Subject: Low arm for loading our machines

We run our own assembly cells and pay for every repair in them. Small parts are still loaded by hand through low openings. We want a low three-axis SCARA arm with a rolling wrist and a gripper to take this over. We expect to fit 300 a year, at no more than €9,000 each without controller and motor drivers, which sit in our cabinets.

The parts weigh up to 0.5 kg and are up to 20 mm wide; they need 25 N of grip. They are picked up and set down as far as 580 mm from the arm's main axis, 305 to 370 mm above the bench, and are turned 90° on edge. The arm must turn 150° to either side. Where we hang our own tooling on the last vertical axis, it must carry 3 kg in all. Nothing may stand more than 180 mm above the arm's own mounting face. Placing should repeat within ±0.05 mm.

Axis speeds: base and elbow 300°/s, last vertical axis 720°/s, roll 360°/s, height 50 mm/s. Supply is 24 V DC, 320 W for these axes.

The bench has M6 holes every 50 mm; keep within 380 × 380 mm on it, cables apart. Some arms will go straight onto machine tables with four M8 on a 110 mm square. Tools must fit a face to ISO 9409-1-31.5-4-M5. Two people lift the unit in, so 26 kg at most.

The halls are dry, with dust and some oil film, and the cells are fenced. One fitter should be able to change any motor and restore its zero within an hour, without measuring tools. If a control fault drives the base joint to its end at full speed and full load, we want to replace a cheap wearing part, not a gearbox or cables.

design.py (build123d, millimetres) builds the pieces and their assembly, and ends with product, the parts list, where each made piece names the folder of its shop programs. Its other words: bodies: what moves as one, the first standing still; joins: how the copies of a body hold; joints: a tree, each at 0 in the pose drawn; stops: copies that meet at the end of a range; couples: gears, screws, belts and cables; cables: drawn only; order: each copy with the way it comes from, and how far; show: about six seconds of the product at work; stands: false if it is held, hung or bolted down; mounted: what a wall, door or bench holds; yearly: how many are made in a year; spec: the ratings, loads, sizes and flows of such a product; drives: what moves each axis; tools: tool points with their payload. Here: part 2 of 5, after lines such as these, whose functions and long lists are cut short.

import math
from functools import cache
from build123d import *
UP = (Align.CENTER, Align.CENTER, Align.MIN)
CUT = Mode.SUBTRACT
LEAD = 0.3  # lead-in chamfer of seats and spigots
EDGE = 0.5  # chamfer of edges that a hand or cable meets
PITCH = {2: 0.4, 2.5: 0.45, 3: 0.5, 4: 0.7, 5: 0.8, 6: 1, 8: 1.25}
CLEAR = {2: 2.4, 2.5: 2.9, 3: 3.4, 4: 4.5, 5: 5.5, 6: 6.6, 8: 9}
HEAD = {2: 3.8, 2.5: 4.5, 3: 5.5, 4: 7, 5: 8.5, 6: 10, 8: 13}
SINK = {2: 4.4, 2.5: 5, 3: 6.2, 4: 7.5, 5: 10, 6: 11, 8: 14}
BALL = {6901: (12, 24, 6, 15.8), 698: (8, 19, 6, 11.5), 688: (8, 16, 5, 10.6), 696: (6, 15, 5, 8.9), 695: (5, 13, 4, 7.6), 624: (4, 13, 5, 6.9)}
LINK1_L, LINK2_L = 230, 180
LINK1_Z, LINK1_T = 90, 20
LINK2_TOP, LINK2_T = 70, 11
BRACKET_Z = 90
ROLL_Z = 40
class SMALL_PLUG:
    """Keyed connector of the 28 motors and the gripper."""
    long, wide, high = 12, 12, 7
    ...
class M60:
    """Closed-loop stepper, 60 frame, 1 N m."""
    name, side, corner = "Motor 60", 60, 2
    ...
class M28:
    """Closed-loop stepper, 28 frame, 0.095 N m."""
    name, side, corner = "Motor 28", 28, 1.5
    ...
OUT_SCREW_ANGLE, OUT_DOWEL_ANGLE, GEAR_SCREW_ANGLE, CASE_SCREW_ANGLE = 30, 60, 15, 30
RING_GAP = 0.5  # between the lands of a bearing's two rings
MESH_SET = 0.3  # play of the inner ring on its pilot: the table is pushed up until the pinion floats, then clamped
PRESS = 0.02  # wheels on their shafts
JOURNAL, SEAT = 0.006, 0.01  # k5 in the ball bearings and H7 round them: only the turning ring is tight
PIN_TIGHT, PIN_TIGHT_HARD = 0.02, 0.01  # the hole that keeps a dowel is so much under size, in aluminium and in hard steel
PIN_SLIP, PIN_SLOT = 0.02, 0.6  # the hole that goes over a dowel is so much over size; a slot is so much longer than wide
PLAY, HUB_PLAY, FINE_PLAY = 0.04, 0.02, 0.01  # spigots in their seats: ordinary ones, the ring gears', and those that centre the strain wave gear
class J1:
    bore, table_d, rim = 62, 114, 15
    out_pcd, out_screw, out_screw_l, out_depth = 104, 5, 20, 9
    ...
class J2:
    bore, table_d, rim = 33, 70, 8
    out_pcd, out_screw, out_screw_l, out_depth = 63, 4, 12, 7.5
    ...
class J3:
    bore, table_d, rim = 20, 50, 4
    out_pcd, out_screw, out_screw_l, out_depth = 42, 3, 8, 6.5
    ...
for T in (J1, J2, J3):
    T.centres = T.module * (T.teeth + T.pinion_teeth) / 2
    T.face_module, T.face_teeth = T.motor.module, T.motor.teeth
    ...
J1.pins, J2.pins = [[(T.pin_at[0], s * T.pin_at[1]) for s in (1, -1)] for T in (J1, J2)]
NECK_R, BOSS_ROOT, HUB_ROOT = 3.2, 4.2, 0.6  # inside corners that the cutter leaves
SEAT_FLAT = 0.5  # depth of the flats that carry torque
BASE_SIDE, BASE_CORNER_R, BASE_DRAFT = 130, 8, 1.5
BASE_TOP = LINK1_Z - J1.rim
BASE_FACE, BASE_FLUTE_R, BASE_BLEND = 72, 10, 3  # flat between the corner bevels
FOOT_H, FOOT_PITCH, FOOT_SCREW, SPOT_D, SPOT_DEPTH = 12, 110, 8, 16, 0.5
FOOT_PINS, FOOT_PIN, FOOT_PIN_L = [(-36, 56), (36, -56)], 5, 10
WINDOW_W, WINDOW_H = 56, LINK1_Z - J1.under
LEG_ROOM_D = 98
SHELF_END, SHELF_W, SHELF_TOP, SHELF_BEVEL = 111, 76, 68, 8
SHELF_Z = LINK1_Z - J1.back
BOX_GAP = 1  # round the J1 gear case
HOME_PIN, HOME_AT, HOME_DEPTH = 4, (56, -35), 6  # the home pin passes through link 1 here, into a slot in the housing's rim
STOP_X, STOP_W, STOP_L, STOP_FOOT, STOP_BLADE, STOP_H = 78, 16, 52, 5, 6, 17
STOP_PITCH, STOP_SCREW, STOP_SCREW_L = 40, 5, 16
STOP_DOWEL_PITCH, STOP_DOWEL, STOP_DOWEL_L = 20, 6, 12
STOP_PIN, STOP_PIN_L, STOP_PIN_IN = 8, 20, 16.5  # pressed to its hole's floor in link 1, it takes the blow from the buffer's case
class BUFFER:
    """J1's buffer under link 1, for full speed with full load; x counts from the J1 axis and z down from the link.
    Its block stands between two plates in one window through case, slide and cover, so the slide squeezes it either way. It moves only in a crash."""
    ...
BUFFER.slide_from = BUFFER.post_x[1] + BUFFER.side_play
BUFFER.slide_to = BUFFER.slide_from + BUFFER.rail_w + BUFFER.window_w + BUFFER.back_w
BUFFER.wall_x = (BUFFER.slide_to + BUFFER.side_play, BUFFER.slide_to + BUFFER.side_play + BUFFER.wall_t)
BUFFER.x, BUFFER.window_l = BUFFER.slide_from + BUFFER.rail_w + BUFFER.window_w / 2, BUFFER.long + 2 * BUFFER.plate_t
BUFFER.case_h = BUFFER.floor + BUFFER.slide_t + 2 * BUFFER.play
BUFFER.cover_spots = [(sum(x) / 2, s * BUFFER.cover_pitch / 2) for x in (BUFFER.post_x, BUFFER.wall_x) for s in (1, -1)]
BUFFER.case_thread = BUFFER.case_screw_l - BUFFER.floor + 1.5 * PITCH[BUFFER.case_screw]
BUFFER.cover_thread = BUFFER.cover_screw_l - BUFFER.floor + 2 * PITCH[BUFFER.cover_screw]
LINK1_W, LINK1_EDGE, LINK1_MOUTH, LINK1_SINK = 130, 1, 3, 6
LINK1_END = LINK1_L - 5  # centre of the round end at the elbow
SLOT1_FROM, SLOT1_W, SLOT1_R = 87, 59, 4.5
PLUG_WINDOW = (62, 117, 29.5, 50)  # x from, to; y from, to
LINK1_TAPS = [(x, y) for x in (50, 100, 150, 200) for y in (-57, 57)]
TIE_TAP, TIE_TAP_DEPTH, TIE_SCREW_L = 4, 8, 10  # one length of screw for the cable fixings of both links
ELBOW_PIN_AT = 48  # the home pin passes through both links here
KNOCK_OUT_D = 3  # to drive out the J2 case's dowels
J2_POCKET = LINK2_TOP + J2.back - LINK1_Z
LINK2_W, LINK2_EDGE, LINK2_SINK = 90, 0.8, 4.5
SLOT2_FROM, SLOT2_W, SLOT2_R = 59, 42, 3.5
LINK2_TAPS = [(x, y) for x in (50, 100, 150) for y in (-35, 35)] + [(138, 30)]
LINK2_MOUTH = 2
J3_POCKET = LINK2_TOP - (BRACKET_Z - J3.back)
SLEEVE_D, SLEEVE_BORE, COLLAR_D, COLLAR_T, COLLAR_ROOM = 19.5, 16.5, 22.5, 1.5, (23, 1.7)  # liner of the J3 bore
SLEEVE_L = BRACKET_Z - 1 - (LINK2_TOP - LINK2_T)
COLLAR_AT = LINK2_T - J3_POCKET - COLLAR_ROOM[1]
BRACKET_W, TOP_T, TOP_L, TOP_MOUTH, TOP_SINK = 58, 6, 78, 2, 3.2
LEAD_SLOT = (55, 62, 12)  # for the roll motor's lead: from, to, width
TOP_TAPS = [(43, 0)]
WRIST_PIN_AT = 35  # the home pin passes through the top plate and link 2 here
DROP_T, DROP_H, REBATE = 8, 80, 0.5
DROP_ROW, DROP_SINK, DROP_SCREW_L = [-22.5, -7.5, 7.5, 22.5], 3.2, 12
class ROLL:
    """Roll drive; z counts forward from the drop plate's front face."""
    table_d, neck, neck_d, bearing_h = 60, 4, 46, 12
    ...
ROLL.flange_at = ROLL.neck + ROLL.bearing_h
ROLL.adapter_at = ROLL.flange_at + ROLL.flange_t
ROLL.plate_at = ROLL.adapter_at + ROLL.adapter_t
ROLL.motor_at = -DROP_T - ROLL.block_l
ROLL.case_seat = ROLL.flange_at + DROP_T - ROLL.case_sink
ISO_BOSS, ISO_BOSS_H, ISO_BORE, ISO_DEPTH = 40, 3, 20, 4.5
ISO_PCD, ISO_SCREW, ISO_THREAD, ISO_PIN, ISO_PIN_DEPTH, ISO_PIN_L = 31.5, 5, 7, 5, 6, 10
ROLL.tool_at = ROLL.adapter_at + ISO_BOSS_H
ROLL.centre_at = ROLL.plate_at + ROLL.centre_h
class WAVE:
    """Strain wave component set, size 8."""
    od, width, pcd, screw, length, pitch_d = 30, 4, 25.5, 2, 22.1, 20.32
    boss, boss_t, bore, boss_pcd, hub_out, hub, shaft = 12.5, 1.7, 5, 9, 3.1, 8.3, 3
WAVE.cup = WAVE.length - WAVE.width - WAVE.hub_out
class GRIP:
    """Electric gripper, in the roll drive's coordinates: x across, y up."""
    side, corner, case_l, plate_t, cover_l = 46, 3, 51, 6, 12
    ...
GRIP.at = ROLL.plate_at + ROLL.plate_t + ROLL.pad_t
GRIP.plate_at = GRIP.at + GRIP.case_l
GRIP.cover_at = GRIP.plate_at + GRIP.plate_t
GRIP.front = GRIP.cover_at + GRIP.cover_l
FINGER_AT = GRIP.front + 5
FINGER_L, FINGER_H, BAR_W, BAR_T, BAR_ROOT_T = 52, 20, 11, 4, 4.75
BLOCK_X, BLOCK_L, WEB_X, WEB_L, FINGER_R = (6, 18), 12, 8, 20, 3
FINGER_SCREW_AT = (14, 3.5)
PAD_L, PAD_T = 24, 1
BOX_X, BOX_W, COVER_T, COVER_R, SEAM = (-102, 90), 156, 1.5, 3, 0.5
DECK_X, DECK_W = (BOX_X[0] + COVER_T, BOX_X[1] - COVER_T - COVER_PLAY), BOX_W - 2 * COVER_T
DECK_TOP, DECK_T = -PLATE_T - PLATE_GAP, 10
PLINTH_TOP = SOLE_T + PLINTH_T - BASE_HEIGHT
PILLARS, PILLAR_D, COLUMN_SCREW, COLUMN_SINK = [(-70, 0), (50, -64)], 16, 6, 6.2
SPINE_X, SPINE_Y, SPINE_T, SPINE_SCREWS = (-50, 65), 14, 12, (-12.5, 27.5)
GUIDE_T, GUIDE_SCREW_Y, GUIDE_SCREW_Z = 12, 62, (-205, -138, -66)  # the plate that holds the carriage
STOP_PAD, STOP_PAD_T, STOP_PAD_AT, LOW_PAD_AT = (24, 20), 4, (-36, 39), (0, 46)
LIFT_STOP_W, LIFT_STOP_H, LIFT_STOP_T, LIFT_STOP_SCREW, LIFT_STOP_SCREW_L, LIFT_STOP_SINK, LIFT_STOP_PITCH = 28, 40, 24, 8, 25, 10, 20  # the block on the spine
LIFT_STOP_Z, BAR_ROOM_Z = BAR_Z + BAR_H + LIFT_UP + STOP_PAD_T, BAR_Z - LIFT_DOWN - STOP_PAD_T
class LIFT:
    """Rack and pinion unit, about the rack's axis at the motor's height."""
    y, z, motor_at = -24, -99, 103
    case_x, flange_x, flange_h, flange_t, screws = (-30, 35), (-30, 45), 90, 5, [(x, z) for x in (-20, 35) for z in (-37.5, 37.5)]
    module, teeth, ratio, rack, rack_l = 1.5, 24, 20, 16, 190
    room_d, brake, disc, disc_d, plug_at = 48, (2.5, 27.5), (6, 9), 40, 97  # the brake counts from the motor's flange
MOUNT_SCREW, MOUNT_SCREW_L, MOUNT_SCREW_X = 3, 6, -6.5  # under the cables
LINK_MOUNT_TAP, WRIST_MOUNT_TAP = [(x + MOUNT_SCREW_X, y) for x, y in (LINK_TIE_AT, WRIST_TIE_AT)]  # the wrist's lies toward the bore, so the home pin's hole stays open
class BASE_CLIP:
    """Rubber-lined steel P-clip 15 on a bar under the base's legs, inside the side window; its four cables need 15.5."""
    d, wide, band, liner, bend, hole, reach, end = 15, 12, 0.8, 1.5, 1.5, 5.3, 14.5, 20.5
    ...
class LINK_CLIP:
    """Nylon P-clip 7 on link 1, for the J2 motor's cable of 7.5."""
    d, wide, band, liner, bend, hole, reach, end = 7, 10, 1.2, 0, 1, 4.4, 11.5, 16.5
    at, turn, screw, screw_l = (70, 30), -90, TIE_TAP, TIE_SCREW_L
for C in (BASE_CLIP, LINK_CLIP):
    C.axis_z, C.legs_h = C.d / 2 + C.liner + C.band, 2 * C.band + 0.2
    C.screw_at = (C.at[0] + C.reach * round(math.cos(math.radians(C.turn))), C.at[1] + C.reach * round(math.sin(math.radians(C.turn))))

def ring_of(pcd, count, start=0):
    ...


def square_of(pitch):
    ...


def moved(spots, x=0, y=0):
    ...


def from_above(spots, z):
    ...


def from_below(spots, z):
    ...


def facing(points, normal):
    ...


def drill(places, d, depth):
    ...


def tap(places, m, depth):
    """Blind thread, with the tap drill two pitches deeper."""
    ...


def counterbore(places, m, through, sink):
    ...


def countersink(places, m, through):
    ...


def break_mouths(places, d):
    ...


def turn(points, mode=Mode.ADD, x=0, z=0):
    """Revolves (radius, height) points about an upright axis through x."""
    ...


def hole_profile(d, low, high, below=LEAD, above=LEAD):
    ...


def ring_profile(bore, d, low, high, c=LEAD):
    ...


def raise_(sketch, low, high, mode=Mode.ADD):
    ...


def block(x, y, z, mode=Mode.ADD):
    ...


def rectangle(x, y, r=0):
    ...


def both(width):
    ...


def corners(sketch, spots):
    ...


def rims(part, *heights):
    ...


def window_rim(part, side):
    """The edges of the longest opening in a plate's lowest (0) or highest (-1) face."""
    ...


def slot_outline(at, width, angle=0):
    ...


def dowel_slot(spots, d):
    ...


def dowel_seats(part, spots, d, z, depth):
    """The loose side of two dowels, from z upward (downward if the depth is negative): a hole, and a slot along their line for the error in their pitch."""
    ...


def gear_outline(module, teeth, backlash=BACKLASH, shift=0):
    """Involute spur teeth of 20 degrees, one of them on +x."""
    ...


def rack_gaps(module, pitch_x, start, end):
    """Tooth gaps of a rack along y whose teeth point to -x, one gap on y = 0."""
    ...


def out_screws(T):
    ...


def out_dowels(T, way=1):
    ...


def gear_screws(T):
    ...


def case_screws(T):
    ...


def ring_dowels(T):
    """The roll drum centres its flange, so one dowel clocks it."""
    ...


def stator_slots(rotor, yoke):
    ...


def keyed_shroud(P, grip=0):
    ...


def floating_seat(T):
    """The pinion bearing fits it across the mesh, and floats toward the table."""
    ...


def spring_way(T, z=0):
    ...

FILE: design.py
def spring_thread(T):
    return T.spring_screw_l + 2 * PITCH[T.spring_screw]


def cut_table_seats(T, z=0):
    """Seal seat, gear room, boss with its pilot, cable bore, pinion room, the way for the mesh spring, and the gear case's spigot."""
    seal, pilot, top = T.seal_d / 2, (T.pilot_d - MESH_SET) / 2, T.pilot_h - T.ring_to
    turn([(0, -T.rim), (seal + LEAD, -T.rim), (seal, -T.rim - LEAD), (seal, -T.rim - T.seal_h), (T.cavity_d / 2, -T.rim - T.seal_h), (T.cavity_d / 2, -T.floor), (T.boss_d / 2, -T.floor),
          (T.boss_d / 2, -T.ring_to), (pilot, -T.ring_to), (pilot, top - LEAD), (pilot - LEAD, top), (T.bore / 2, top), (T.bore / 2, EDGE - T.under), (T.bore / 2 + EDGE, -T.under), (0, -T.under)], CUT, z=z)
    spigot, end, seat = (T.well_d - PLAY) / 2, -T.back - T.spigot_h, T.near_seat / 2
    if T.spigot_h:
        turn([(0, -T.back), (spigot, -T.back), (spigot, end + LEAD), (spigot - LEAD, end), (0, end)], x=T.centres, z=z)
    turn([(0, end), (seat + LEAD, end), (seat - LEAD, end + 2 * LEAD), (T.pinion_room / 2, end + 2 * LEAD), (T.pinion_room / 2, -T.roof), (0, -T.roof)], CUT, T.centres, z)
    raise_(floating_seat(T), z + end, z - T.seat_at, CUT)
    drill(spring_way(T, z), T.spring_screw, spring_thread(T))
    drill(spring_way(T, z), T.spring_screw - PITCH[T.spring_screw], T.tail_l)
    counterbore(from_below(case_screws(T), z - T.under), T.case_screw, T.under - T.ring_to, T.under - T.case_seat)


def ear_thread(T):
    return T.ear_screw_l - (T.ear_t or T.back - T.flange_at) + 1.5 * PITCH[T.ear_screw]


def ring_gear(T):
    """Its teeth are induction-hardened for the 1100 MPa of peak torque, and the hub is then ground true to them."""
    bore, hub, top, low = T.gear_bore / 2, (T.hub_d - HUB_PLAY) / 2, T.hub_in - T.bearing_h, -T.teeth_at - T.face
    with BuildPart() as gear:
        raise_(gear_outline(T.module, T.teeth, 0), low, -T.teeth_at)
        turn([(0, -T.teeth_at), (hub + HUB_ROOT, -T.teeth_at), (hub, HUB_ROOT - T.teeth_at), (hub, top - LEAD), (hub - LEAD, top), (0, top)])
        turn(hole_profile(2 * bore, low, top), CUT)
        drill(from_below(gear_screws(T), low), CLEAR[T.gear_screw], top - low)
    return gear.part


def shaft_steps(T):
    """Diameter and end of each step behind the teeth: journal, shank, wheel seat, journal."""
    near, far = BALL[T.near][0], BALL[T.far][0]
    return [(near + JOURNAL, T.back), (near - 0.2, T.hub_at), (T.seat_d + PRESS, T.far_at - 0.2), (far + JOURNAL, T.far_to)]


GROUND_STEPS = (0, 2, 3)


def shaft_profile(T, stock=0):
    """From the teeth to the tail; the journal's lead-in runs down to the shank."""
    (journal, a), (shank, b), (seat, c), (tail, end) = [(d / 2 + stock * (k in GROUND_STEPS), -to) for k, (d, to) in enumerate(shaft_steps(T))]
    return [(journal, -T.near_at), (journal, a), (shank, a - LEAD), (shank, b), (seat, b), (seat, c + 0.2), (seat - 0.2, c), (tail, c), (tail, end + 0.2), (tail - 0.2, end)]


def pinion_shaft(T):
    """Its teeth are chamfered to find the ring gear's."""
    tip = T.module * (T.pinion_teeth / 2 + 1)
    with BuildPart() as shaft:
        raise_(gear_outline(T.module, T.pinion_teeth, 0), -T.near_at, -T.pinion_at)
        turn([(tip - T.module, -T.pinion_at), (tip + 1, -T.pinion_at), (tip + 1, -T.pinion_at - T.module - 1)], CUT)
        turn([(0, -T.near_at), *shaft_profile(T), (0, -T.far_to)])
        block((T.seat_d / 2 - SEAT_FLAT, T.seat_d), both(T.seat_d), (-T.far_at, -T.hub_at), CUT)
    return shaft.part


def mesh_spring(T):
    """Coil spring to EN 15800, grade 2, at its fitted length between the pinion bearing and a set screw; it slides freely in that screw's core hole."""
    with BuildPart() as spring:
        Cylinder(T.coil_d / 2, T.spring_l, align=UP)
        drill(from_below([(0, 0)], 0), T.coil_d - 2 * T.wire, T.spring_l)
    return spring.part


def gear_case_outline(T):
    """The nose over the wheel, widening at 45 degrees to the motor's flange."""
    half, nose = T.motor.side / 2, T.nose_w / 2
    waist = [(T.nose_to, s * nose) for s in (1, -1)]
    with BuildSketch() as outline:
        if T is J2:
            add(rectangle((-nose, T.motor_at), both(T.nose_w), 1.5))
        else:
            Circle(nose)
            add(rectangle((0, T.motor_at), both(T.nose_w)))
        if half > nose:
            Polygon(waist[1], (T.nose_to + half - nose, -half), (T.motor_at, -half), (T.motor_at, half), (T.nose_to + half - nose, half), waist[0], align=None)
            fillet(corners(outline, waist), 6.2)
        if T is J2:
            with Locations(*T.ear_spots[2:]):  # flutes for the key
                Circle(T.flute_r, mode=CUT)
    return outline.sketch


def ear_outline(T):
    """The plate that carries the ears, with the body's outline."""
    (first, y), (last, _) = T.ears
    r = HEAD[T.ear_screw] / 2 + 0.75
    start, end = first - r, T.motor_at if T is J1 else last + r
    with BuildSketch() as outline:
        add(gear_case_outline(T))
        add(rectangle((start, end), both(2 * (y + r)), r))
        fillet(corners(outline, [(start, s * T.nose_w / 2) for s in (1, -1)]), T.root)
        if T is J2:
            fillet(corners(outline, [(end, s * T.motor.side / 2) for s in (1, -1)]), T.root)
    return outline.sketch


def motor_screws(T):
    return [(T.motor_at, y, z - T.motor_z) for y, z in square_of(T.motor.pitch)]


def motor_thread(M):
    return M.screw_l - M.grip + 1.5 * PITCH[M.screw]


def gear_case(T):
    """Right-angle gear case, about the pinion's axis."""
    M, well, far = T.motor, T.well_d / 2, BALL[T.far][1] / 2 + SEAT
    with BuildPart() as case:
        raise_(gear_case_outline(T), -T.box_bottom, -T.back)
        if T.flange_t:
            block((T.motor_at - T.flange_t, T.motor_at), both(M.side), (-T.back, M.side / 2 - T.motor_z))
            raise_(ear_outline(T), -T.back - T.ear_t, -T.back)
            drill(from_above(T.ear_spots, -T.back), CLEAR[T.ear_screw], T.ear_t)
        else:
            tap(from_above(T.ear_spots, -T.back), T.ear_screw, ear_thread(T))
        if T is J2:
            with BuildSketch(Plane.YZ):  # bevels in line with the motor's
                with Locations(*[(s * M.side / 2, -T.box_bottom) for s in (1, -1)]):
                    RegularPolygon((M.side - T.nose_w) / 2, 4)
            extrude(amount=T.motor_at, both=True, mode=CUT)
        if T is J1:
            dowel_seats(case, T.pins, T.pin_d, -T.back, -T.ear_t)
        turn([(0, -T.back), (well + LEAD, -T.back), (well, -T.back - LEAD), (well, -T.well_to), (far + LEAD, -T.well_to), (far, -T.well_to - LEAD), (far, -T.disc_to), (0, -T.disc_to)], CUT)
        flange = facing([(T.motor_at, 0, -T.motor_z)], (1, 0, 0))
        drill(flange, M.pilot, M.pilot_h + 0.3)
        drill(flange, M.shaft + 2, T.motor_at - well + 3)
        break_mouths(flange, M.pilot)
        if T.flange_t:
            drill(facing(motor_screws(T)[:2], (1, 0, 0)), M.screw, T.flange_t)
        tap(facing(motor_screws(T)[2 if T.flange_t else 0:], (1, 0, 0)), M.screw, motor_thread(M))
    return case.part


def flange_shape(side, corner_r, tail_w, tail_to):
    """A square flange with the tail that carries the pinion."""
    with BuildSketch() as outline:
        RectangleRounded(side, side, corner_r)
        add(rectangle((0, tail_to), both(tail_w), NECK_R))
        fillet(corners(outline, [(side / 2, s * tail_w / 2) for s in (1, -1)]), NECK_R)
    return outline.sketch


def case_flange(T):
    return flange_shape(T.square - PLAY, T.corner_r, T.tail_w, T.centres + T.tail_l)


def case_body(T):
    with BuildSketch() as outline:
        Circle(T.body_d / 2)
        if T is J3:
            Rectangle(T.body_flats, T.body_flats, mode=Mode.INTERSECT)
            with Locations(*square_of(T.fix_pitch)):
                Circle(T.flute_r, mode=CUT)
    return outline.sketch


def pinion_boss(T):
    """The body's outline with the bulge over the pinion."""
    with BuildSketch() as outline:
        add(case_body(T))
        add(rectangle((0, T.centres + T.boss / 2), both(T.boss), T.boss / 2 - 4))
        fillet([v for v in outline.vertices() if 0 < v.X < T.centres and abs(abs(v.Y) - T.boss / 2) < 0.01], BOSS_ROOT)
    return outline.sketch


def spring_rib(T):
    """The boss's outline with the low rib that walls in the mesh spring and its screw."""
    with BuildSketch() as outline:
        add(pinion_boss(T))
        add(rectangle((T.centres, T.centres + T.tail_l), both(T.rib_w)))
        fillet(corners(outline, [(T.centres + T.boss / 2, y) for y in both(T.rib_w)]), BOSS_ROOT)
    return outline.sketch


def table_case(T):
    with BuildPart() as case:
        raise_(case_flange(T), -T.back, -T.flange_at)
        raise_(case_body(T), -T.flange_at, -T.rim)
        raise_(pinion_boss(T), -T.flange_at, -T.boss_at)
        if T is J3:
            raise_(spring_rib(T), -T.flange_at, -T.rib_at)
        cut_table_seats(T)
        drill(from_below(square_of(T.fix_pitch), -T.back), CLEAR[T.fix_screw], T.back - T.flange_at)
        if T is J2:
            tap(from_below(moved(T.ear_spots, T.centres), -T.back), T.ear_screw, ear_thread(T))
            dowel_seats(case, T.pins, T.pin_d, -T.back, T.pin_l / 2 + 1)
        else:
            drill(from_below(moved(T.ear_spots, T.centres), -T.back), CLEAR[T.ear_screw], T.back - T.flange_at)
    return case.part


def make_j1_ring_gear():
    return ring_gear(J1)


def make_j2_ring_gear():
    return ring_gear(J2)


def make_j3_ring_gear():
    return ring_gear(J3)


def make_j1_pinion_shaft():
    return pinion_shaft(J1)


def make_j2_pinion_shaft():
    return pinion_shaft(J2)


def make_j3_pinion_shaft():
    return pinion_shaft(J3)


def make_j1_mesh_spring():
    return mesh_spring(J1)


def make_j2_mesh_spring():
    return mesh_spring(J2)


def make_j3_mesh_spring():
    return mesh_spring(J3)


def make_j1_gear_case():
    return gear_case(J1)


def make_j2_gear_case():
    return gear_case(J2)


def make_j3_gear_case():
    return gear_case(J3)


def make_j2_case():
    return table_case(J2)


def make_j3_case():
    return table_case(J3)


# ---------------------------------------------------------------- base
STOP_SCREWS, STOP_DOWELS = [[(STOP_X, s * pitch / 2) for s in (1, -1)] for pitch in (STOP_PITCH, STOP_DOWEL_PITCH)]
STOP_THREAD = STOP_SCREW_L - STOP_FOOT + 1.5


def base_walls(top):
    """The casting's outside without the shelf: feet, bevelled and fluted walls."""
    half, flat, lean = BASE_SIDE / 2, BASE_FACE / 2, math.tan(math.radians(BASE_DRAFT))
    with BuildSketch() as walls:
        Rectangle(BASE_SIDE, BASE_SIDE)
        chamfer(walls.vertices(), half - flat)
        fillet(walls.vertices(), 2 * BASE_BLEND)
    extrude(walls.sketch, amount=top, taper=BASE_DRAFT)
    with Locations(*from_above(square_of(FOOT_PITCH), 0)):
        Cone(BASE_FLUTE_R, BASE_FLUTE_R + top * lean, top, align=UP, mode=CUT)
    extrude(rectangle(both(BASE_SIDE), both(BASE_SIDE), BASE_CORNER_R), amount=FOOT_H, taper=BASE_DRAFT)


def shelf_outline():
    with BuildSketch() as outline:
        add(rectangle((BASE_SIDE / 4, SHELF_END), both(SHELF_W)))
        chamfer(outline.vertices().group_by(Axis.X)[-1], SHELF_BEVEL)
    return outline.sketch


def shelf_blend():
    """The cove where the shelf leaves the wall."""
    wall = lambda z: BASE_SIDE / 2 - z * math.tan(math.radians(BASE_DRAFT))
    foot, rise = (wall(SHELF_TOP), SHELF_TOP), BASE_BLEND + 1
    with BuildSketch(Plane.XZ) as cove:
        Polygon((foot[0] - 2, SHELF_TOP - 1), (foot[0] + rise, SHELF_TOP - 1), (foot[0] + rise, SHELF_TOP), foot, (wall(SHELF_TOP + rise), SHELF_TOP + rise), (foot[0] - 2, SHELF_TOP + rise), align=None)
        fillet(corners(cove, [foot]), BASE_BLEND)
    extrude(cove.sketch, amount=BASE_FACE / 2 - BASE_BLEND, both=True)


def leg_room(reach, mode):
    """The round room under the table and the four windows between the legs."""
    lean, start = WINDOW_H * math.tan(math.radians(BASE_DRAFT)), WINDOW_W / 2 + 5
    with BuildSketch(Plane.XZ.offset(start)) as window:
        Polygon((-WINDOW_W / 2 - lean, 0), (WINDOW_W / 2 + lean, 0), (WINDOW_W / 2, WINDOW_H), (-WINDOW_W / 2, WINDOW_H), align=None)
        fillet(window.vertices().group_by(Axis.Y)[-1], BASE_BLEND)
    turn([(0, 0), (LEG_ROOM_D / 2 + lean, 0), (LEG_ROOM_D / 2, WINDOW_H), (0, WINDOW_H)], mode)
    for k in range(4):
        extrude(Rot(0, 0, 90 * k) * window.sketch, amount=reach - start, mode=mode)


def box_pocket():
    with BuildSketch() as outline:
        with Locations((J1.centres, 0)):
            Circle(J1.nose_w / 2 + BOX_GAP)
        add(rectangle((J1.centres, SHELF_END + 1), both(J1.nose_w + 2 * BOX_GAP)))
    return outline.sketch


def flange_pocket():
    return rectangle((J1.centres + J1.tail_l, SHELF_END + 10), both(M60.side + 2 * BOX_GAP), 5)


FLANGE_POCKET_TOP = LINK1_Z - J1.motor_z + M60.side / 2 + BOX_GAP


def j1_home_slot():
    """It lies along x, since setting the mesh moves the table that way."""
    return slot_outline((-HOME_AT[0], -HOME_AT[1]), HOME_PIN)


def clip_bar_pocket():
    """In the undersides of two legs; it opens into the room between them."""
    length, width, _ = BASE_CLIP.bar
    return rectangle(both(length + 2 * BASE_CLIP.bar_play), (BASE_CLIP.at[1] - width / 2 - BASE_CLIP.bar_play, 0), BASE_CLIP.bar_r)


def make_clip_bar():
    """It carries the cable clip, so that the face under the base needs no thread for it."""
    length, width, top = BASE_CLIP.bar
    with BuildPart() as bar:
        raise_(rectangle(both(length), [BASE_CLIP.at[1] + y for y in both(width)], BASE_CLIP.bar_r), BASE_CLIP.bar_gap, top)
        drill(from_above([BASE_CLIP.screw_at], top), BASE_CLIP.screw, top)
        countersink(from_below(BASE_CLIP.bar_screws, BASE_CLIP.bar_gap), BASE_CLIP.bar_screw, top)
    return bar.part


def make_base_housing():
    with BuildPart() as base:
        base_walls(BASE_TOP)
        leg_room(BASE_SIDE, CUT)
        extrude(Pos(0, 0, SHELF_Z) * shelf_outline(), amount=SHELF_TOP - SHELF_Z, taper=BASE_DRAFT)
        shelf_blend()
        raise_(box_pocket(), WINDOW_H - BASE_BLEND - 1, SHELF_Z, CUT)
        raise_(flange_pocket(), SHELF_Z, FLANGE_POCKET_TOP, CUT)
        cut_table_seats(J1, LINK1_Z)
        tap(from_below(moved(J1.ear_spots, J1.centres), SHELF_Z), J1.ear_screw, ear_thread(J1))
        tap(from_above(STOP_SCREWS, SHELF_TOP), STOP_SCREW, STOP_THREAD)
        raise_(j1_home_slot(), BASE_TOP - HOME_DEPTH, BASE_TOP, CUT)
        drill(from_above(square_of(FOOT_PITCH), FOOT_H), CLEAR[FOOT_SCREW], FOOT_H)
        drill(from_above(square_of(FOOT_PITCH), FOOT_H), SPOT_D, SPOT_DEPTH)
        raise_(clip_bar_pocket(), 0, BASE_CLIP.bar[2], CUT)
        tap(from_below(BASE_CLIP.bar_screws, BASE_CLIP.bar[2]), BASE_CLIP.bar_screw, BASE_CLIP.bar_thread)
        drill(from_below(moved(J1.pins, J1.centres), SHELF_Z), J1.pin_d - PIN_TIGHT, J1.pin_l / 2 + 1)
        dowel_seats(base, FOOT_PINS, FOOT_PIN, 0, FOOT_PIN_L / 2 + 1)
        dowel_seats(base, STOP_DOWELS, STOP_DOWEL, SHELF_TOP, STOP_FOOT - STOP_DOWEL_L - 1)
    return base.part


def stop_outline():
    with BuildSketch() as outline:
        add(rectangle(both(STOP_L), (0, STOP_FOOT)))
        add(rectangle(both(STOP_BLADE), (0, STOP_H)))
        fillet(corners(outline, [(s * STOP_BLADE / 2, STOP_FOOT) for s in (1, -1)]), 3.2)
        fillet(corners(outline, [(s * STOP_BLADE / 2, STOP_H) for s in (1, -1)]), 1)
    return outline.sketch


def stop_holes(spots):
    return facing([(y, STOP_FOOT, 0) for _, y in spots], (0, 1, 0))


def make_j1_stop_block():
    """It lies on its side here."""
    with BuildPart() as stop:
        raise_(stop_outline(), *both(STOP_W))
        drill(stop_holes(STOP_SCREWS), CLEAR[STOP_SCREW], STOP_FOOT)
        drill(stop_holes(STOP_DOWELS), STOP_DOWEL - PIN_TIGHT, STOP_FOOT)
    return stop.part


def make_j1_buffer():
    """Cut from polyurethane strip of 90 Shore A; drawn at its free length. It is squeezed in between its plates with polyurethane glue on both ends."""
    with BuildPart() as buffer:
        Box(BUFFER.wide, BUFFER.long + BUFFER.preload, BUFFER.thick)
    return buffer.part


@cache
def make_j1_buffer_plate():
    """Cut from bright flat bar."""
    with BuildPart() as plate:
        Box(BUFFER.plate_l, BUFFER.plate_t, BUFFER.plate_h)
    return plate.part


def buffer_window():
    return Pos(BUFFER.x, 0) * rectangle(both(BUFFER.window_w), both(BUFFER.window_l), BUFFER.corner_r)


def buffer_slide_outline():
    """A frame round the window, with a long rail toward the posts and a round head on a neck."""
    rail_to, frame_l = BUFFER.slide_from + BUFFER.rail_w, BUFFER.window_l + 2 * BUFFER.bar_w
    with BuildSketch() as outline:
        add(rectangle((BUFFER.slide_from, BUFFER.slide_to), both(frame_l), 1))
        add(rectangle((BUFFER.slide_from, rail_to), both(BUFFER.rail_l), 1))
        add(rectangle((STOP_X, rail_to), both(BUFFER.neck_w)))
        with Locations((STOP_X, 0)):
            Circle(BUFFER.head_d / 2)
        roots = [v for v in outline.vertices() if abs(abs(v.Y) - BUFFER.neck_w / 2) < 0.01]
        fillet(roots + corners(outline, [(rail_to, y) for y in both(frame_l)]), BUFFER.corner_r)
    return outline.sketch


def make_j1_buffer_slide():
    """It goes in with grease on its rails."""
    with BuildPart() as slide:
        raise_(buffer_slide_outline(), 0, BUFFER.slide_t)
        raise_(buffer_window(), 0, BUFFER.slide_t, CUT)
        chamfer(window_rim(slide, 0) + window_rim(slide, -1), EDGE)
    return slide.part


def buffer_case_outline():
    with BuildSketch() as outline:
        add(rectangle((BUFFER.case_from, BUFFER.wall_x[1]), both(BUFFER.case_w), BUFFER.corner_r))
        add(rectangle((BUFFER.ear_from, BUFFER.wall_x[1]), both(BUFFER.ear_w), BUFFER.corner_r))
        fillet(corners(outline, [(BUFFER.ear_from, y) for y in both(BUFFER.case_w)]), BOSS_ROOT)
    return outline.sketch


def buffer_guides():
    """The two posts, which also end the stroke, and the wall."""
    posts = [rectangle(BUFFER.post_x, sorted((s * (BUFFER.neck_w / 2 + BUFFER.stroke), s * BUFFER.case_w / 2)), BUFFER.corner_r) for s in (1, -1)]
    return [*posts, rectangle(BUFFER.wall_x, both(BUFFER.wall_l), BUFFER.corner_r)]


def make_j1_buffer_case():
    with BuildPart() as case:
        raise_(buffer_case_outline(), 0, BUFFER.floor)
        raise_(buffer_window(), BUFFER.floor - BUFFER.pocket, BUFFER.floor, CUT)
        chamfer(window_rim(case, -1), EDGE)
        for guide in buffer_guides():
            raise_(guide, BUFFER.floor, BUFFER.case_h)
        drill(from_below([(STOP_X, 0)], 0), STOP_PIN + PIN_SLIP, BUFFER.floor)
        break_mouths(from_below([(STOP_X, 0)], 0), STOP_PIN + PIN_SLIP)
        countersink(from_above(BUFFER.case_spots, BUFFER.floor), BUFFER.case_screw, BUFFER.floor)
        tap(from_above(BUFFER.cover_spots, BUFFER.case_h), BUFFER.cover_screw, BUFFER.cover_thread)
    return case.part


def buffer_cover_outline():
    with BuildSketch() as outline:
        add(rectangle((STOP_X, BUFFER.wall_x[1]), both(BUFFER.case_w)))
        Circle(BUFFER.cover_r, mode=CUT)
        fillet([v for v in outline.vertices() if abs(v.Y) > BUFFER.cover_pitch / 2], BUFFER.corner_r)
    return outline.sketch


def make_j1_buffer_cover():
    with BuildPart() as cover:
        raise_(buffer_cover_outline(), 0, BUFFER.floor)
        raise_(buffer_window(), 0, BUFFER.pocket, CUT)
        chamfer(window_rim(cover, 0), EDGE)
        countersink(from_above(BUFFER.cover_spots, BUFFER.floor), BUFFER.cover_screw, BUFFER.floor)
    return cover.part


# ---------------------------------------------------------------- links
def link_outline(length, width):
    with BuildSketch() as outline:
        with Locations((length / 2, 0)):
            SlotCenterToCenter(length, width)
    return outline.sketch


def link1_slot():
    x0, x1, y0, y1 = PLUG_WINDOW
    with BuildSketch() as slot:
        add(rectangle((SLOT1_FROM, LINK1_L), both(SLOT1_W)))
        with Locations((LINK1_L, 0)):
            Circle(SLOT1_W / 2)
        add(rectangle((x0, x1), (y0, y1)))
        fillet(corners(slot, [(SLOT1_FROM, -SLOT1_W / 2), (x0, y0), (x0, y1), (x1, y1)]), SLOT1_R)
        fillet(corners(slot, [(SLOT1_FROM, y0), (x1, y0)]), 1.5)
    return slot.sketch


def j2_pocket():
    return Pos(LINK1_L, 0) * Rot(0, 0, 180) * flange_shape(J2.square + 0.4, J2.corner_r + 0.2, SLOT1_W, J2.centres + J2.tail_l)


LINK1_PINS = [(LINK1_L - x, y) for x, y in J2.pins]
LINK1_HOME_HOLES = [HOME_AT, (LINK1_L + ELBOW_PIN_AT, 0)]
LINK1_MOUTHS = {"J1 table screws": (out_screws(J1), SINK[J1.out_screw]), "J2 case screws": (moved(square_of(J2.fix_pitch), LINK1_L), J2.fix_screw),
                "home pin holes": (LINK1_HOME_HOLES, HOME_PIN), "cable fixings": (LINK1_TAPS, TIE_TAP)}  # the holes that lie open to the hand on top

def make_link_1():
    with BuildPart() as link:
        raise_(link_outline(LINK1_END, LINK1_W), 0, LINK1_T)
        chamfer(rims(link, 0, LINK1_T), LINK1_EDGE)
        turn(hole_profile(J1.bore, 0, LINK1_T, EDGE, LINK1_MOUTH), CUT)
        raise_(link1_slot(), 0, LINK1_T, CUT)
        raise_(j2_pocket(), 0, J2_POCKET, CUT)
        chamfer(window_rim(link, 0) + window_rim(link, -1), EDGE)
        counterbore(from_above(out_screws(J1), LINK1_T), J1.out_screw, LINK1_T, LINK1_SINK)
        dowel_seats(link, out_dowels(J1), J1.dowel, 0, J1.dowel_l - J1.dowel_in + 1)
        drill(from_below([(STOP_X, 0)], 0), STOP_PIN - PIN_TIGHT, STOP_PIN_IN)
        tap(from_below(BUFFER.case_spots, 0), BUFFER.case_screw, BUFFER.case_thread)
        drill(from_above(moved(square_of(J2.fix_pitch), LINK1_L), LINK1_T), J2.fix_screw, LINK1_T)
        drill(from_below(LINK1_PINS, J2_POCKET), J2.pin_d - PIN_TIGHT, J2.pin_l / 2 + 1)
        drill(from_above(LINK1_PINS, LINK1_T), KNOCK_OUT_D, LINK1_T)
        drill(from_above(LINK1_HOME_HOLES, LINK1_T), HOME_PIN, LINK1_T)
        tap(from_above([*LINK1_TAPS, LINK_CLIP.screw_at], LINK1_T), TIE_TAP, TIE_TAP_DEPTH)
        tap(from_above([LINK_MOUNT_TAP], LINK1_T), MOUNT_SCREW, MOUNT_SCREW_L)
        for spots, d in LINK1_MOUTHS.values():
            break_mouths(from_above(spots, LINK1_T), d)
    return link.part


def link2_slot():
    pinion, nose = LINK2_L - J3.centres, J3.nose_w + 1
    with BuildSketch() as slot:
        with Locations((SLOT2_FROM + SLOT2_W / 2, 0)):
            Circle(SLOT2_W / 2)
        add(rectangle((SLOT2_FROM + SLOT2_W / 2, pinion), both(SLOT2_W)))
        fillet(corners(slot, [(pinion, s * SLOT2_W / 2) for s in (1, -1)]), SLOT2_R)
        with Locations((pinion, 0)):
            Circle(nose / 2)
    return slot.sketch


def j3_pocket():
    return Pos(LINK2_L, 0) * Rot(0, 0, 180) * flange_shape(J3.square, J3.corner_r, SLOT2_W, J3.centres + J3.tail_l)


def home_slots():
    """The home pin's ways are slots along the link, since setting a mesh moves its table that way."""
    return [slot_outline((x, 0), HOME_PIN) for x in (ELBOW_PIN_AT, LINK2_L + WRIST_PIN_AT)]


def make_link_2():
    with BuildPart() as link:
        raise_(link_outline(LINK2_L, LINK2_W), 0, LINK2_T)
        chamfer(rims(link, 0, LINK2_T), LINK2_EDGE)
        turn(hole_profile(J2.bore, 0, LINK2_T, LINK2_MOUTH, EDGE), CUT)
        turn(hole_profile(J3.bore, 0, LINK2_T, EDGE, 0), CUT, LINK2_L)
        raise_(link2_slot(), 0, LINK2_T, CUT)
        raise_(j3_pocket(), LINK2_T - J3_POCKET, LINK2_T, CUT)
        chamfer(window_rim(link, 0) + window_rim(link, -1), EDGE)
        drill(from_above([(LINK2_L, 0)], LINK2_T - J3_POCKET), *COLLAR_ROOM)
        counterbore(from_below(out_screws(J2), 0), J2.out_screw, LINK2_T, LINK2_SINK)
        break_mouths(from_below(out_screws(J2), 0), SINK[J2.out_screw])
        dowel_seats(link, out_dowels(J2, -1), J2.dowel, LINK2_T, J2.dowel_in - J2.dowel_l - 1)
        drill(from_above(moved(square_of(J3.fix_pitch), LINK2_L), LINK2_T), J3.fix_screw, LINK2_T)
        for slot in home_slots():
            raise_(slot, 0, LINK2_T, CUT)
        drill(from_above(LINK2_TAPS, LINK2_T), TIE_TAP, LINK2_T)
    return link.part


def sleeve_outside():
    r, collar = SLEEVE_D / 2, COLLAR_D / 2
    return [(r - LEAD, 0), (r, LEAD), (r, COLLAR_AT), (collar, COLLAR_AT), (collar, COLLAR_AT + COLLAR_T), (r, COLLAR_AT + COLLAR_T), (r, SLEEVE_L - LEAD), (r - LEAD, SLEEVE_L)]


def make_cable_sleeve():
    """Keeps the twisting cables off the metal of the J3 bore; its collar is shut in between link 2 and the J3 case."""
    with BuildPart() as sleeve:
        turn([(0, 0), *sleeve_outside(), (0, SLEEVE_L)])
        turn(hole_profile(SLEEVE_BORE, 0, SLEEVE_L, EDGE, EDGE), CUT)
    return sleeve.part


# ---------------------------------------------------------------- wrist
def top_outline():
    with BuildSketch() as outline:
        Circle(BRACKET_W / 2)
        add(rectangle((0, TOP_L + REBATE), both(BRACKET_W)))
    return outline.sketch


def lead_slot():
    with BuildSketch() as slot:
        with Locations(((LEAD_SLOT[0] + LEAD_SLOT[1]) / 2, 0)):
            SlotCenterToCenter(LEAD_SLOT[1] - LEAD_SLOT[0], LEAD_SLOT[2])
    return slot.sketch


ROW_THREAD = DROP_SCREW_L - (DROP_T - REBATE - DROP_SINK) + 0.8


def make_top_plate():
    with BuildPart() as plate:
        raise_(top_outline(), 0, TOP_T)
        chamfer(rims(plate, 0, TOP_T), LEAD)
        turn(hole_profile(J3.bore, 0, TOP_T, EDGE, TOP_MOUTH), CUT)
        raise_(lead_slot(), 0, TOP_T, CUT)
        chamfer([e for e in plate.edges(Select.LAST) if abs(e.center().Z - TOP_T / 2) > 1], EDGE)
        counterbore(from_above(out_screws(J3), TOP_T), J3.out_screw, TOP_T, TOP_SINK)
        dowel_seats(plate, out_dowels(J3), J3.dowel, 0, J3.dowel_l - J3.dowel_in + 1)
        drill(from_above([*TOP_TAPS, WRIST_MOUNT_TAP], TOP_T), MOUNT_SCREW, TOP_T)
        drill(from_above([(WRIST_PIN_AT, 0)], TOP_T), HOME_PIN, TOP_T)
        tap(facing([(TOP_L + REBATE, y, TOP_T / 2) for y in DROP_ROW], (1, 0, 0)), 3, ROW_THREAD)
    return plate.part


DROP_TOP = BRACKET_Z + TOP_T - ROLL_Z
DROP_SCREWS = [(x, DROP_TOP - TOP_T / 2) for x in DROP_ROW]
ROLL_SCREWS = ring_of(ROLL.case_pcd, 6)


def drop_outline():
    return rectangle(both(BRACKET_W), (DROP_TOP - DROP_H, DROP_TOP))


def head_notch(x):
    with BuildSketch() as notch:
        with Locations((x, DROP_TOP)):
            SlotCenterToCenter(TOP_T, SINK[3], rotation=90)
    return notch.sketch


def make_drop_plate():
    """About the roll axis, with y up."""
    with BuildPart() as plate:
        raise_(drop_outline(), -DROP_T, 0)
        block(both(BRACKET_W), (DROP_TOP - TOP_T, DROP_TOP), (-DROP_T, REBATE - DROP_T), CUT)
        turn(hole_profile(ROLL.spigot_d, -DROP_T, 0), CUT)
        for x in DROP_ROW:
            raise_(head_notch(x), -DROP_SINK, 0, CUT)
        drill(from_above(DROP_SCREWS, 0), CLEAR[3], DROP_T)
        counterbore(from_below(ROLL_SCREWS, -DROP_T), ROLL.case_screw, DROP_T, ROLL.case_sink)
        drill(from_above(square_of(ROLL.block_pitch), 0), 3, DROP_T)
        drill(from_above([ROLL.home_at], 0), HOME_PIN, DROP_T)
    return plate.part


SPLINE_SCREWS = ring_of(WAVE.pcd, 6, 30)
CUP_SCREWS = ring_of(WAVE.boss_pcd, 6)
RIM_SCREWS = [p for s in (1, -1) for p in ring_of(2 * ROLL.rim_r, 4, s * ROLL.rim_angle)]
ISO_SCREWS, ISO_PINS = ring_of(ISO_PCD, 4, 45), [(0, ISO_PCD / 2)]
CUP_END = ROLL.spline_seat + WAVE.cup
SPLINE_THREAD, CUP_THREAD = 5, 4.9


def housing_outside():
    spigot, pilot, rear, front = (ROLL.spigot_d - FINE_PLAY) / 2, (ROLL.pilot_d - FINE_PLAY) / 2, -DROP_T - ROLL.spigot_out, ROLL.neck + ROLL.pilot_h
    neck = ROLL.neck_d / 2
    return [(spigot - LEAD, rear), (spigot, rear + LEAD), (spigot, 0), (neck, 0), (neck, ROLL.neck - LEAD), (neck - LEAD, ROLL.neck), (pilot, ROLL.neck), (pilot, front - LEAD), (pilot - LEAD, front)]


def housing_inside():
    rear = -DROP_T - ROLL.spigot_out
    return [(WAVE.od / 2 + LEAD, rear), (WAVE.od / 2, rear + LEAD), (WAVE.od / 2, ROLL.spline_seat), (ROLL.cup_room / 2, ROLL.spline_seat), (ROLL.cup_room / 2, ROLL.neck + ROLL.pilot_h)]


def make_roll_housing():
    with BuildPart() as housing:
        turn(housing_outside() + housing_inside()[::-1])
        drill(from_below(ROLL_SCREWS, 0), CLEAR[ROLL.case_screw], ROLL.neck)
        tap(from_below(SPLINE_SCREWS, ROLL.spline_seat), WAVE.screw, SPLINE_THREAD)
    return housing.part


def block_outline():
    return rectangle(both(ROLL.block), both(ROLL.block), ROLL.block_r)


BLOCK_FLOOR = -DROP_T - ROLL.spigot_out - 0.5


def window_outline():
    with BuildSketch(Plane.YZ.offset(ROLL.block / 2)) as window:
        with Locations((0, ROLL.window_at)):
            RectangleRounded(ROLL.block_window[1], ROLL.block_window[0], 2.7)
    return window.sketch


def make_motor_block():
    """The coupling's sealed bearing shuts the gear's room; the key reaches the coupling's set screw behind it."""
    front, rear, seat = -DROP_T, ROLL.motor_at, ROLL.spigot_d / 2
    pilot, room, ball, pilot_to = (M28.pilot + ROLL.motor_play) / 2, ROLL.coupling_room / 2, (BALL[ROLL.ball][1] + SEAT) / 2, ROLL.motor_at + M28.pilot_h + 0.3
    with BuildPart() as motor_block:
        raise_(block_outline(), rear, front)
        turn([(0, rear), (pilot + LEAD, rear), (pilot, rear + LEAD), (pilot, pilot_to), (room, pilot_to), (room, ROLL.ball_at), (ball, ROLL.ball_at), (ball, BLOCK_FLOOR - LEAD), (ball + LEAD, BLOCK_FLOOR),
              (seat, BLOCK_FLOOR), (seat, front - LEAD), (seat + LEAD, front), (0, front)], CUT)
        extrude(window_outline(), amount=-ROLL.block_window[2], mode=CUT)
        drill(facing([(ROLL.block / 2, 0, ROLL.set_screw_at)], (1, 0, 0)), ROLL.key_way, ROLL.block / 2)
        counterbore(from_below(square_of(ROLL.block_pitch), rear), 3, ROLL.block_l, ROLL.block_sink)
        tap(from_below(square_of(M28.pitch), rear), M28.screw, motor_thread(M28))
    return motor_block.part


COUPLING_PIN = WAVE.shaft - FINE_PLAY / 2
COUPLING_FLAT_AT = ROLL.coupling_at + ROLL.coupling_l + 0.1
COUPLING_BORE = ROLL.motor_at + M28.shaft_l + 1 - ROLL.coupling_at  # 1 clear of the shaft's end


def coupling_outside():
    """Body, journal and the wave generator's pin."""
    r, journal, pin = ROLL.coupling_d / 2, (BALL[ROLL.ball][0] + JOURNAL) / 2, COUPLING_PIN / 2
    rear, shoulder = ROLL.coupling_at, ROLL.coupling_at + ROLL.coupling_l
    return [(r - LEAD, rear), (r, rear + LEAD), (r, ROLL.ball_at), (journal, ROLL.ball_at), (journal, shoulder - LEAD), (journal - LEAD, shoulder),
            (pin, shoulder), (pin, ROLL.spline_seat - LEAD), (pin - LEAD, ROLL.spline_seat)]


def make_roll_coupling():
    with BuildPart() as coupling:
        turn([(0, ROLL.coupling_at), *coupling_outside(), (0, ROLL.spline_seat)])
        drill(from_below([(0, 0)], ROLL.coupling_at), M28.shaft, COUPLING_BORE)
        drill(facing([(ROLL.coupling_d / 2, 0, ROLL.set_screw_at)], (1, 0, 0)), ROLL.set_screw, ROLL.coupling_d / 2)
        block((COUPLING_PIN / 2 - ROLL.flat, COUPLING_PIN), both(COUPLING_PIN), (COUPLING_FLAT_AT, COUPLING_FLAT_AT + ROLL.flat_l), CUT)
    return coupling.part


def disc_rim(low, high):
    r = ROLL.table_d / 2
    return [(r - LEAD, low), (r, low + LEAD), (r, high - LEAD), (r - LEAD, high)]


def spigot(d, face, height, play=PLAY):
    """A spigot behind a face, from its end to its root; with a negative height it stands in front of it."""
    r = (d - play) / 2
    return [(r - LEAD, face - height), (r, face - height + math.copysign(LEAD, height)), (r, face)]


def recess(d, face, depth):
    """A centring bore in a front face, from its mouth to its floor; with a negative depth it lies in a rear face."""
    return [(d / 2 + LEAD, face), (d / 2, face - math.copysign(LEAD, depth)), (d / 2, face - depth)]


def flange_rear():
    """The cup's spigot and the pilot in the drum are turned in one holding."""
    boss, hub = WAVE.boss / 2, ROLL.hub_d / 2
    return [*spigot(WAVE.bore, CUP_END, 1.5, FINE_PLAY), (boss, CUP_END), (boss, CUP_END + 1), (hub, CUP_END + 1), (hub, ROLL.flange_at - ROLL.flange_pilot_h),
            *spigot(ROLL.race_d + RING_GAP, ROLL.flange_at, ROLL.flange_pilot_h, FINE_PLAY)]


def tool_boss():
    return spigot(ISO_BOSS, ROLL.adapter_at, -ISO_BOSS_H, HUB_PLAY)


def flange_slot():
    return slot_outline(ring_dowels(ROLL)[0], ROLL.dowel + PIN_SLIP, OUT_DOWEL_ANGLE)


def make_output_flange():
    with BuildPart() as flange:
        turn([(0, CUP_END - 1.5), *flange_rear(), *disc_rim(ROLL.flange_at, ROLL.adapter_at), *tool_boss()[::-1], *recess(ISO_BORE, ROLL.tool_at, ISO_DEPTH), (0, ROLL.tool_at - ISO_DEPTH)])
        tap(from_below(CUP_SCREWS, CUP_END), WAVE.screw, CUP_THREAD)
        counterbore(from_above(out_screws(ROLL), ROLL.adapter_at), ROLL.out_screw, ROLL.flange_t, ROLL.out_sink)
        raise_(flange_slot(), ROLL.flange_at, ROLL.flange_at + ROLL.dowel_in, CUT)
        chamfer(flange.edges(Select.LAST).group_by(Axis.Z)[0], LEAD)
        tap(from_above(ISO_SCREWS, ROLL.tool_at), ISO_SCREW, ISO_THREAD)
        drill(from_above(ISO_PINS, ROLL.tool_at), ISO_PIN, ISO_PIN_DEPTH)
    return flange.part


ADAPTER_REAR = ROLL.adapter_at + ROLL.seam
PLATE_FLOOR = ROLL.centre_at + ROLL.seam


def adapter_seat():
    return recess(ISO_BOSS, ADAPTER_REAR, ADAPTER_REAR - ROLL.tool_at)


def adapter_boss():
    return spigot(ROLL.centre_d, ROLL.plate_at, -ROLL.centre_h)


def adapter_slot():
    return dowel_slot([(0, 0), *ISO_PINS], ISO_PIN)


def make_gripper_adapter():
    """It seats on the tool face and centres on its boss. The dowel in the face's H7 hole only clocks it, in a radial slot, and is shut in by the gripper plate."""
    bore, thickness = ROLL.adapter_bore / 2, ROLL.centre_at - ROLL.tool_at
    with BuildPart() as adapter:
        turn([(bore, ROLL.tool_at), *adapter_seat()[::-1], *disc_rim(ADAPTER_REAR, ROLL.plate_at), *adapter_boss()[::-1], (bore, ROLL.centre_at)])
        countersink(from_above(ISO_SCREWS, ROLL.centre_at), ISO_SCREW, thickness)
        raise_(adapter_slot(), ROLL.tool_at, ROLL.centre_at, CUT)
        chamfer(adapter.edges(Select.LAST).group_by(Axis.Z)[0], LEAD)
        drill(from_above(RIM_SCREWS, ROLL.plate_at), ROLL.rim_screw, ROLL.adapter_t)
    return adapter.part


def plate_seat():
    return recess(ROLL.centre_d, ROLL.plate_at, ROLL.plate_at - PLATE_FLOOR)


def plate_outside():
    front = ROLL.plate_at + ROLL.plate_t
    return [*disc_rim(ROLL.plate_at, front), (ROLL.pad / 2, front), (ROLL.pad / 2, GRIP.at - LEAD), (ROLL.pad / 2 - LEAD, GRIP.at)]


GRIP_SCREWS = ring_of(GRIP.screw_pitch, 4)


def make_gripper_plate():
    with BuildPart() as plate:
        turn([(0, PLATE_FLOOR), *plate_seat()[::-1], *plate_outside(), *recess(GRIP.pilot, GRIP.at, GRIP.pilot_h + 0.5), (0, GRIP.at - GRIP.pilot_h - 0.5)])
        counterbore(from_above(RIM_SCREWS, ROLL.plate_at + ROLL.plate_t), ROLL.rim_screw, ROLL.plate_t, ROLL.rim_sink)
        counterbore(from_below(GRIP_SCREWS, PLATE_FLOOR), GRIP.screw, GRIP.at - PLATE_FLOOR, GRIP.sink)
    return plate.part


def make_circular_spline():
    """The fine teeth are drawn as smooth faces."""
    with BuildPart() as ring:
        turn(ring_profile(1.002 * WAVE.pitch_d, WAVE.od, 0, WAVE.width, 0.2))
        drill(from_above(SPLINE_SCREWS, WAVE.width), 2.2, WAVE.width)
    return ring.part


def make_flexspline():
    r, t, low, b = 0.4965 * WAVE.pitch_d, 0.012 * WAVE.pitch_d, -WAVE.cup, WAVE.boss / 2
    with BuildPart() as cup:
        turn([(WAVE.bore / 2, low), (b, low), (b, low + t / 2), (r - 4 * t, low + t / 2), (r - t / 2, low + 4 * t), (r - t / 2, -t), (r, 0), (r, WAVE.width), (r - 1.5 * t, WAVE.width),
              (r - 1.5 * t, low + 4.5 * t), (r - 4.5 * t, low + 1.5 * t), (b, low + 1.5 * t), (b, low + WAVE.boss_t), (WAVE.bore / 2, low + WAVE.boss_t)])
        drill(from_below(CUP_SCREWS, low), 2.2, WAVE.boss_t)
    return cup.part


WAVE_SET = [Plane((x, y, WAVE.width + WAVE.hub_out / 2), z_dir=(x, y, 0)).location for x, y in ring_of(WAVE.hub, 4)[:2]]


def make_wave_generator():
    ball, mid, top = 0.07 * WAVE.pitch_d, 0.41 * WAVE.pitch_d, WAVE.width - 0.3
    with BuildPart() as plug:
        turn([(WAVE.shaft / 2, 0), (0.475 * WAVE.pitch_d, 0), (0.475 * WAVE.pitch_d, top), (mid + 0.4 * ball, top), (mid + 0.4 * ball, WAVE.width / 2), (mid - 0.4 * ball, WAVE.width / 2),
              (mid - 0.4 * ball, top), (WAVE.hub / 2, top), (WAVE.hub / 2, WAVE.width + WAVE.hub_out), (WAVE.shaft / 2, WAVE.width + WAVE.hub_out)])
        with Locations(*from_above(ring_of(2 * mid, 23), WAVE.width / 2)):
            Sphere(ball / 2)
        drill(WAVE_SET, 2, WAVE.hub / 2)
    return plug.part


# ---------------------------------------------------------------- gripper
def gripper_outline():
    return rectangle(both(GRIP.side), both(GRIP.side), GRIP.corner)


GRIP_MOTOR = (GRIP.at + 17, GRIP.at + 35)  # its stator


def make_gripper_case():
    with BuildPart() as case:
        raise_(gripper_outline(), GRIP.at, GRIP.plate_at)
        turn([(0, GRIP.at - GRIP.pilot_h), *spigot(GRIP.pilot, GRIP.at, GRIP.pilot_h), (0, GRIP.at)])
        drill(from_above([(0, 0)], GRIP.plate_at), GRIP.room_d, GRIP.case_l - 9)
        drill(from_below(GRIP_SCREWS, GRIP.at), GRIP.screw, 7)
        with Locations(*[(x * GRIP.side / 2, y * GRIP.pad_y, sum(GRIP.pads) / 2) for x, y in square_of(2)]):  # machined mounting pads
            Box(0.8, GRIP.pad_w, GRIP.pads[1] - GRIP.pads[0], mode=CUT)
        pads = lambda side, zs: facing([(side * GRIP.side / 2, y * GRIP.pad_y, z) for y in (1, -1) for z in zs], (side, 0, 0))
        drill(pads(1, GRIP.holes[::2]), 3.4, GRIP.side)
        drill(pads(1, GRIP.holes[1:2]) + pads(-1, GRIP.holes[1:2]), 3, 4)
    return case.part


def make_gripper_front():
    with BuildPart() as plate:
        raise_(gripper_outline(), GRIP.plate_at, GRIP.cover_at)
        drill(from_above([(0, 0)], GRIP.cover_at), 6.04, GRIP.plate_t)
        drill(from_above(GRIP.cover_screws, GRIP.cover_at), GRIP.cover_screw, GRIP.plate_t - 1)
    return plate.part


def make_gripper_cover():
    floor = GRIP.cover_at + GRIP.rack_t + 0.05
    with BuildPart() as cover:
        raise_(gripper_outline(), GRIP.cover_at, GRIP.front)
        chamfer(rims(cover, GRIP.front), 1)
        block(both(2 * GRIP.rack_back), both(GRIP.side - 3), (GRIP.cover_at, floor), CUT)
        with PolarLocations(0, 2):
            block(GRIP.slot_x, (GRIP.slider[0] - GRIP.close, GRIP.slider[1] + GRIP.open), (floor - 0.1, GRIP.front), CUT)
        for spot in GRIP.cover_screws:  # the corners are notched for the screws' heads
            spans = [sorted((v - math.copysign(GRIP.notch_r, v), 2 * v)) for v in spot]
            raise_(rectangle(*spans, GRIP.notch_r), GRIP.front - GRIP.notch_depth, GRIP.front, CUT)
        drill(from_above(GRIP.cover_screws, GRIP.front), CLEAR[GRIP.cover_screw], GRIP.cover_l)
    return cover.part


def make_gripper_lead():
    """The lead between the gripper's motor and its socket, coiled on z = 0; it is drawn as one turn."""
    d = SMALL_PLUG.cable
    with BuildPart() as hank:
        with BuildSketch():
            SlotOverall(*[size + d for size in GRIP.hank])
            SlotOverall(*[size - d for size in GRIP.hank], mode=CUT)
        extrude(amount=d)
        fillet(hank.edges().group_by(Axis.Z)[0] + hank.edges().group_by(Axis.Z)[-1], 0.45 * d)
    return hank.part


def make_gripper_socket():
    """It stands on a foot, inside the coiled lead; the rim screws pass beside it."""
    P = SMALL_PLUG
    with BuildPart() as socket:
        block(both(P.long - 2), both(P.shroud[1] + 1), (-GRIP.plug_up, P.foot))
        raise_(keyed_shroud(P), P.foot, P.foot + P.shroud[2])
    return socket.part


def make_gripper_stator():
    with BuildPart() as stator:
        turn(hole_profile(GRIP.room_d, *GRIP_MOTOR, 0, 0))
        raise_(stator_slots(M28.rotor, GRIP.room_d - 4), *GRIP_MOTOR, CUT)
        for z in (GRIP_MOTOR[0] - 3, GRIP_MOTOR[1]):  # end shields with the rotor's bearings
            turn(ring_profile(GRIP.shaft + 0.04, GRIP.room_d, z, z + 3, 0.2))
    return stator.part


def make_gripper_rotor():
    s, r, (low, high) = GRIP.shaft / 2, M28.rotor / 2, GRIP_MOTOR
    with BuildPart() as rotor:
        turn([(0, low - 6), (s, low - 6), (s, low + 0.05), (r, low + 0.05), (r, high - 0.05), (s, high - 0.05), (s, high + 4), (3, high + 4), (3, high + 10), (0, high + 10)])
    return rotor.part


def make_gripper_pinion():
    """With the planetary stage's carrier; the planets are left out."""
    start = GRIP_MOTOR[1] + 4
    with BuildPart() as pinion:
        turn([(3.1, start), (GRIP.room_d / 2 - 0.5, start), (GRIP.room_d / 2 - 0.5, GRIP.plate_at - 0.05), (3, GRIP.plate_at - 0.05), (3, GRIP.cover_at + 0.05), (0, GRIP.cover_at + 0.05), (0, start + 6.1), (3.1, start + 6.1)])
        raise_(gear_outline(GRIP.module, GRIP.teeth), GRIP.cover_at + 0.05, GRIP.cover_at + GRIP.rack_t - 0.5)
    return pinion.part


@cache
def make_gripper_jaw():
    pitch, low, high = GRIP.module * GRIP.teeth / 2, GRIP.cover_at + 0.03, GRIP.cover_at + GRIP.rack_t
    rack = [y - (GRIP.open - GRIP.close) / 2 for y in both(GRIP.rack_l)]
    with BuildPart() as jaw:
        block((pitch - GRIP.module, GRIP.rack_back - 0.03), rack, (low, high))
        raise_(rack_gaps(GRIP.module, pitch, rack[0] + 1, rack[1] - 1), low, high, CUT)
        block((GRIP.slot_x[0] + 0.03, GRIP.slot_x[1] - 0.03), GRIP.slider, (high, GRIP.front - 2))
        block(GRIP.tab_x, both(GRIP.tab_h - PLAY), (GRIP.front - 2, GRIP.front + GRIP.tab_out))
        drill(facing([(FINGER_SCREW_AT[0], GRIP.tab_h / 2, FINGER_AT + FINGER_SCREW_AT[1])], (0, 1, 0)), 3, GRIP.tab_h)
    return jaw.part


def finger_outline(bar=True):
    """Seen along the jaw's travel: x across, y forward."""
    x0, x1, half = *BLOCK_X, BAR_W / 2
    inside = [(half, WEB_L + FINGER_R), (half, FINGER_L), (-half, FINGER_L), (-half, 0)] if bar else [(x0, WEB_L + FINGER_R * (WEB_X - x0) / (WEB_X - half)), (x0, 0)]
    with BuildSketch() as outline:
        Polygon((x1, 0), (x1, BLOCK_L), (WEB_X, BLOCK_L), (WEB_X, WEB_L), *inside, align=None)
        fillet(corners(outline, [(WEB_X, BLOCK_L), (half, WEB_L + FINGER_R)]), FINGER_R + 0.2)
    return outline.sketch


NOTCH_L = GRIP.front + GRIP.tab_out - FINGER_AT


@cache
def make_finger():
    """Its back lies on z = 0, the tip points to +y, and it grips toward +z."""
    with BuildPart() as finger:
        raise_(finger_outline(), 0, BAR_ROOT_T)
        block(both(2 * BAR_W), (FINGER_L - PAD_L, FINGER_L), (BAR_T, FINGER_H), CUT)
        raise_(finger_outline(False), BAR_ROOT_T, FINGER_H)
        block((0, 2 * BLOCK_X[1]), (0, NOTCH_L), [FINGER_H / 2 + z for z in both(GRIP.tab_h)], CUT)
        drill(from_above([FINGER_SCREW_AT], FINGER_H), CLEAR[3], FINGER_H)
    return finger.part


@cache
def make_finger_pad():
    with BuildPart() as pad:
        raise_(rectangle(both(BAR_W), both(PAD_L), 1), 0, PAD_T)
    return pad.part


# ---------------------------------------------------------------- pedestal
COLUMN_SCREWS = PILLARS + [(x, SPINE_Y + SPINE_T / 2) for x in SPINE_SCREWS] + [(SPINE_X[1] + GUIDE_T / 2, GUIDE_SCREW_Y)]
COLUMN_ENDS = (PLINTH_TOP, DECK_TOP - DECK_T)
LIFT_SCREWS = moved(LIFT.screws, 0, LIFT.z)
LIFT_STOP_AT = (STOP_PAD_AT[0], LIFT_STOP_Z + LIFT_STOP_H / 2)
LIFT_STOP_HOLES = [(0, y) for y in both(LIFT_STOP_PITCH)]
LIFT_STOP_SCREWS = moved(LIFT_STOP_HOLES, *LIFT_STOP_AT)
COLUMN_THREAD, BAR_THREAD, COVER_THREAD = 14, 16, 8


def deck_outline():
    return rectangle(DECK_X, both(DECK_W), COVER_R + 0.5)
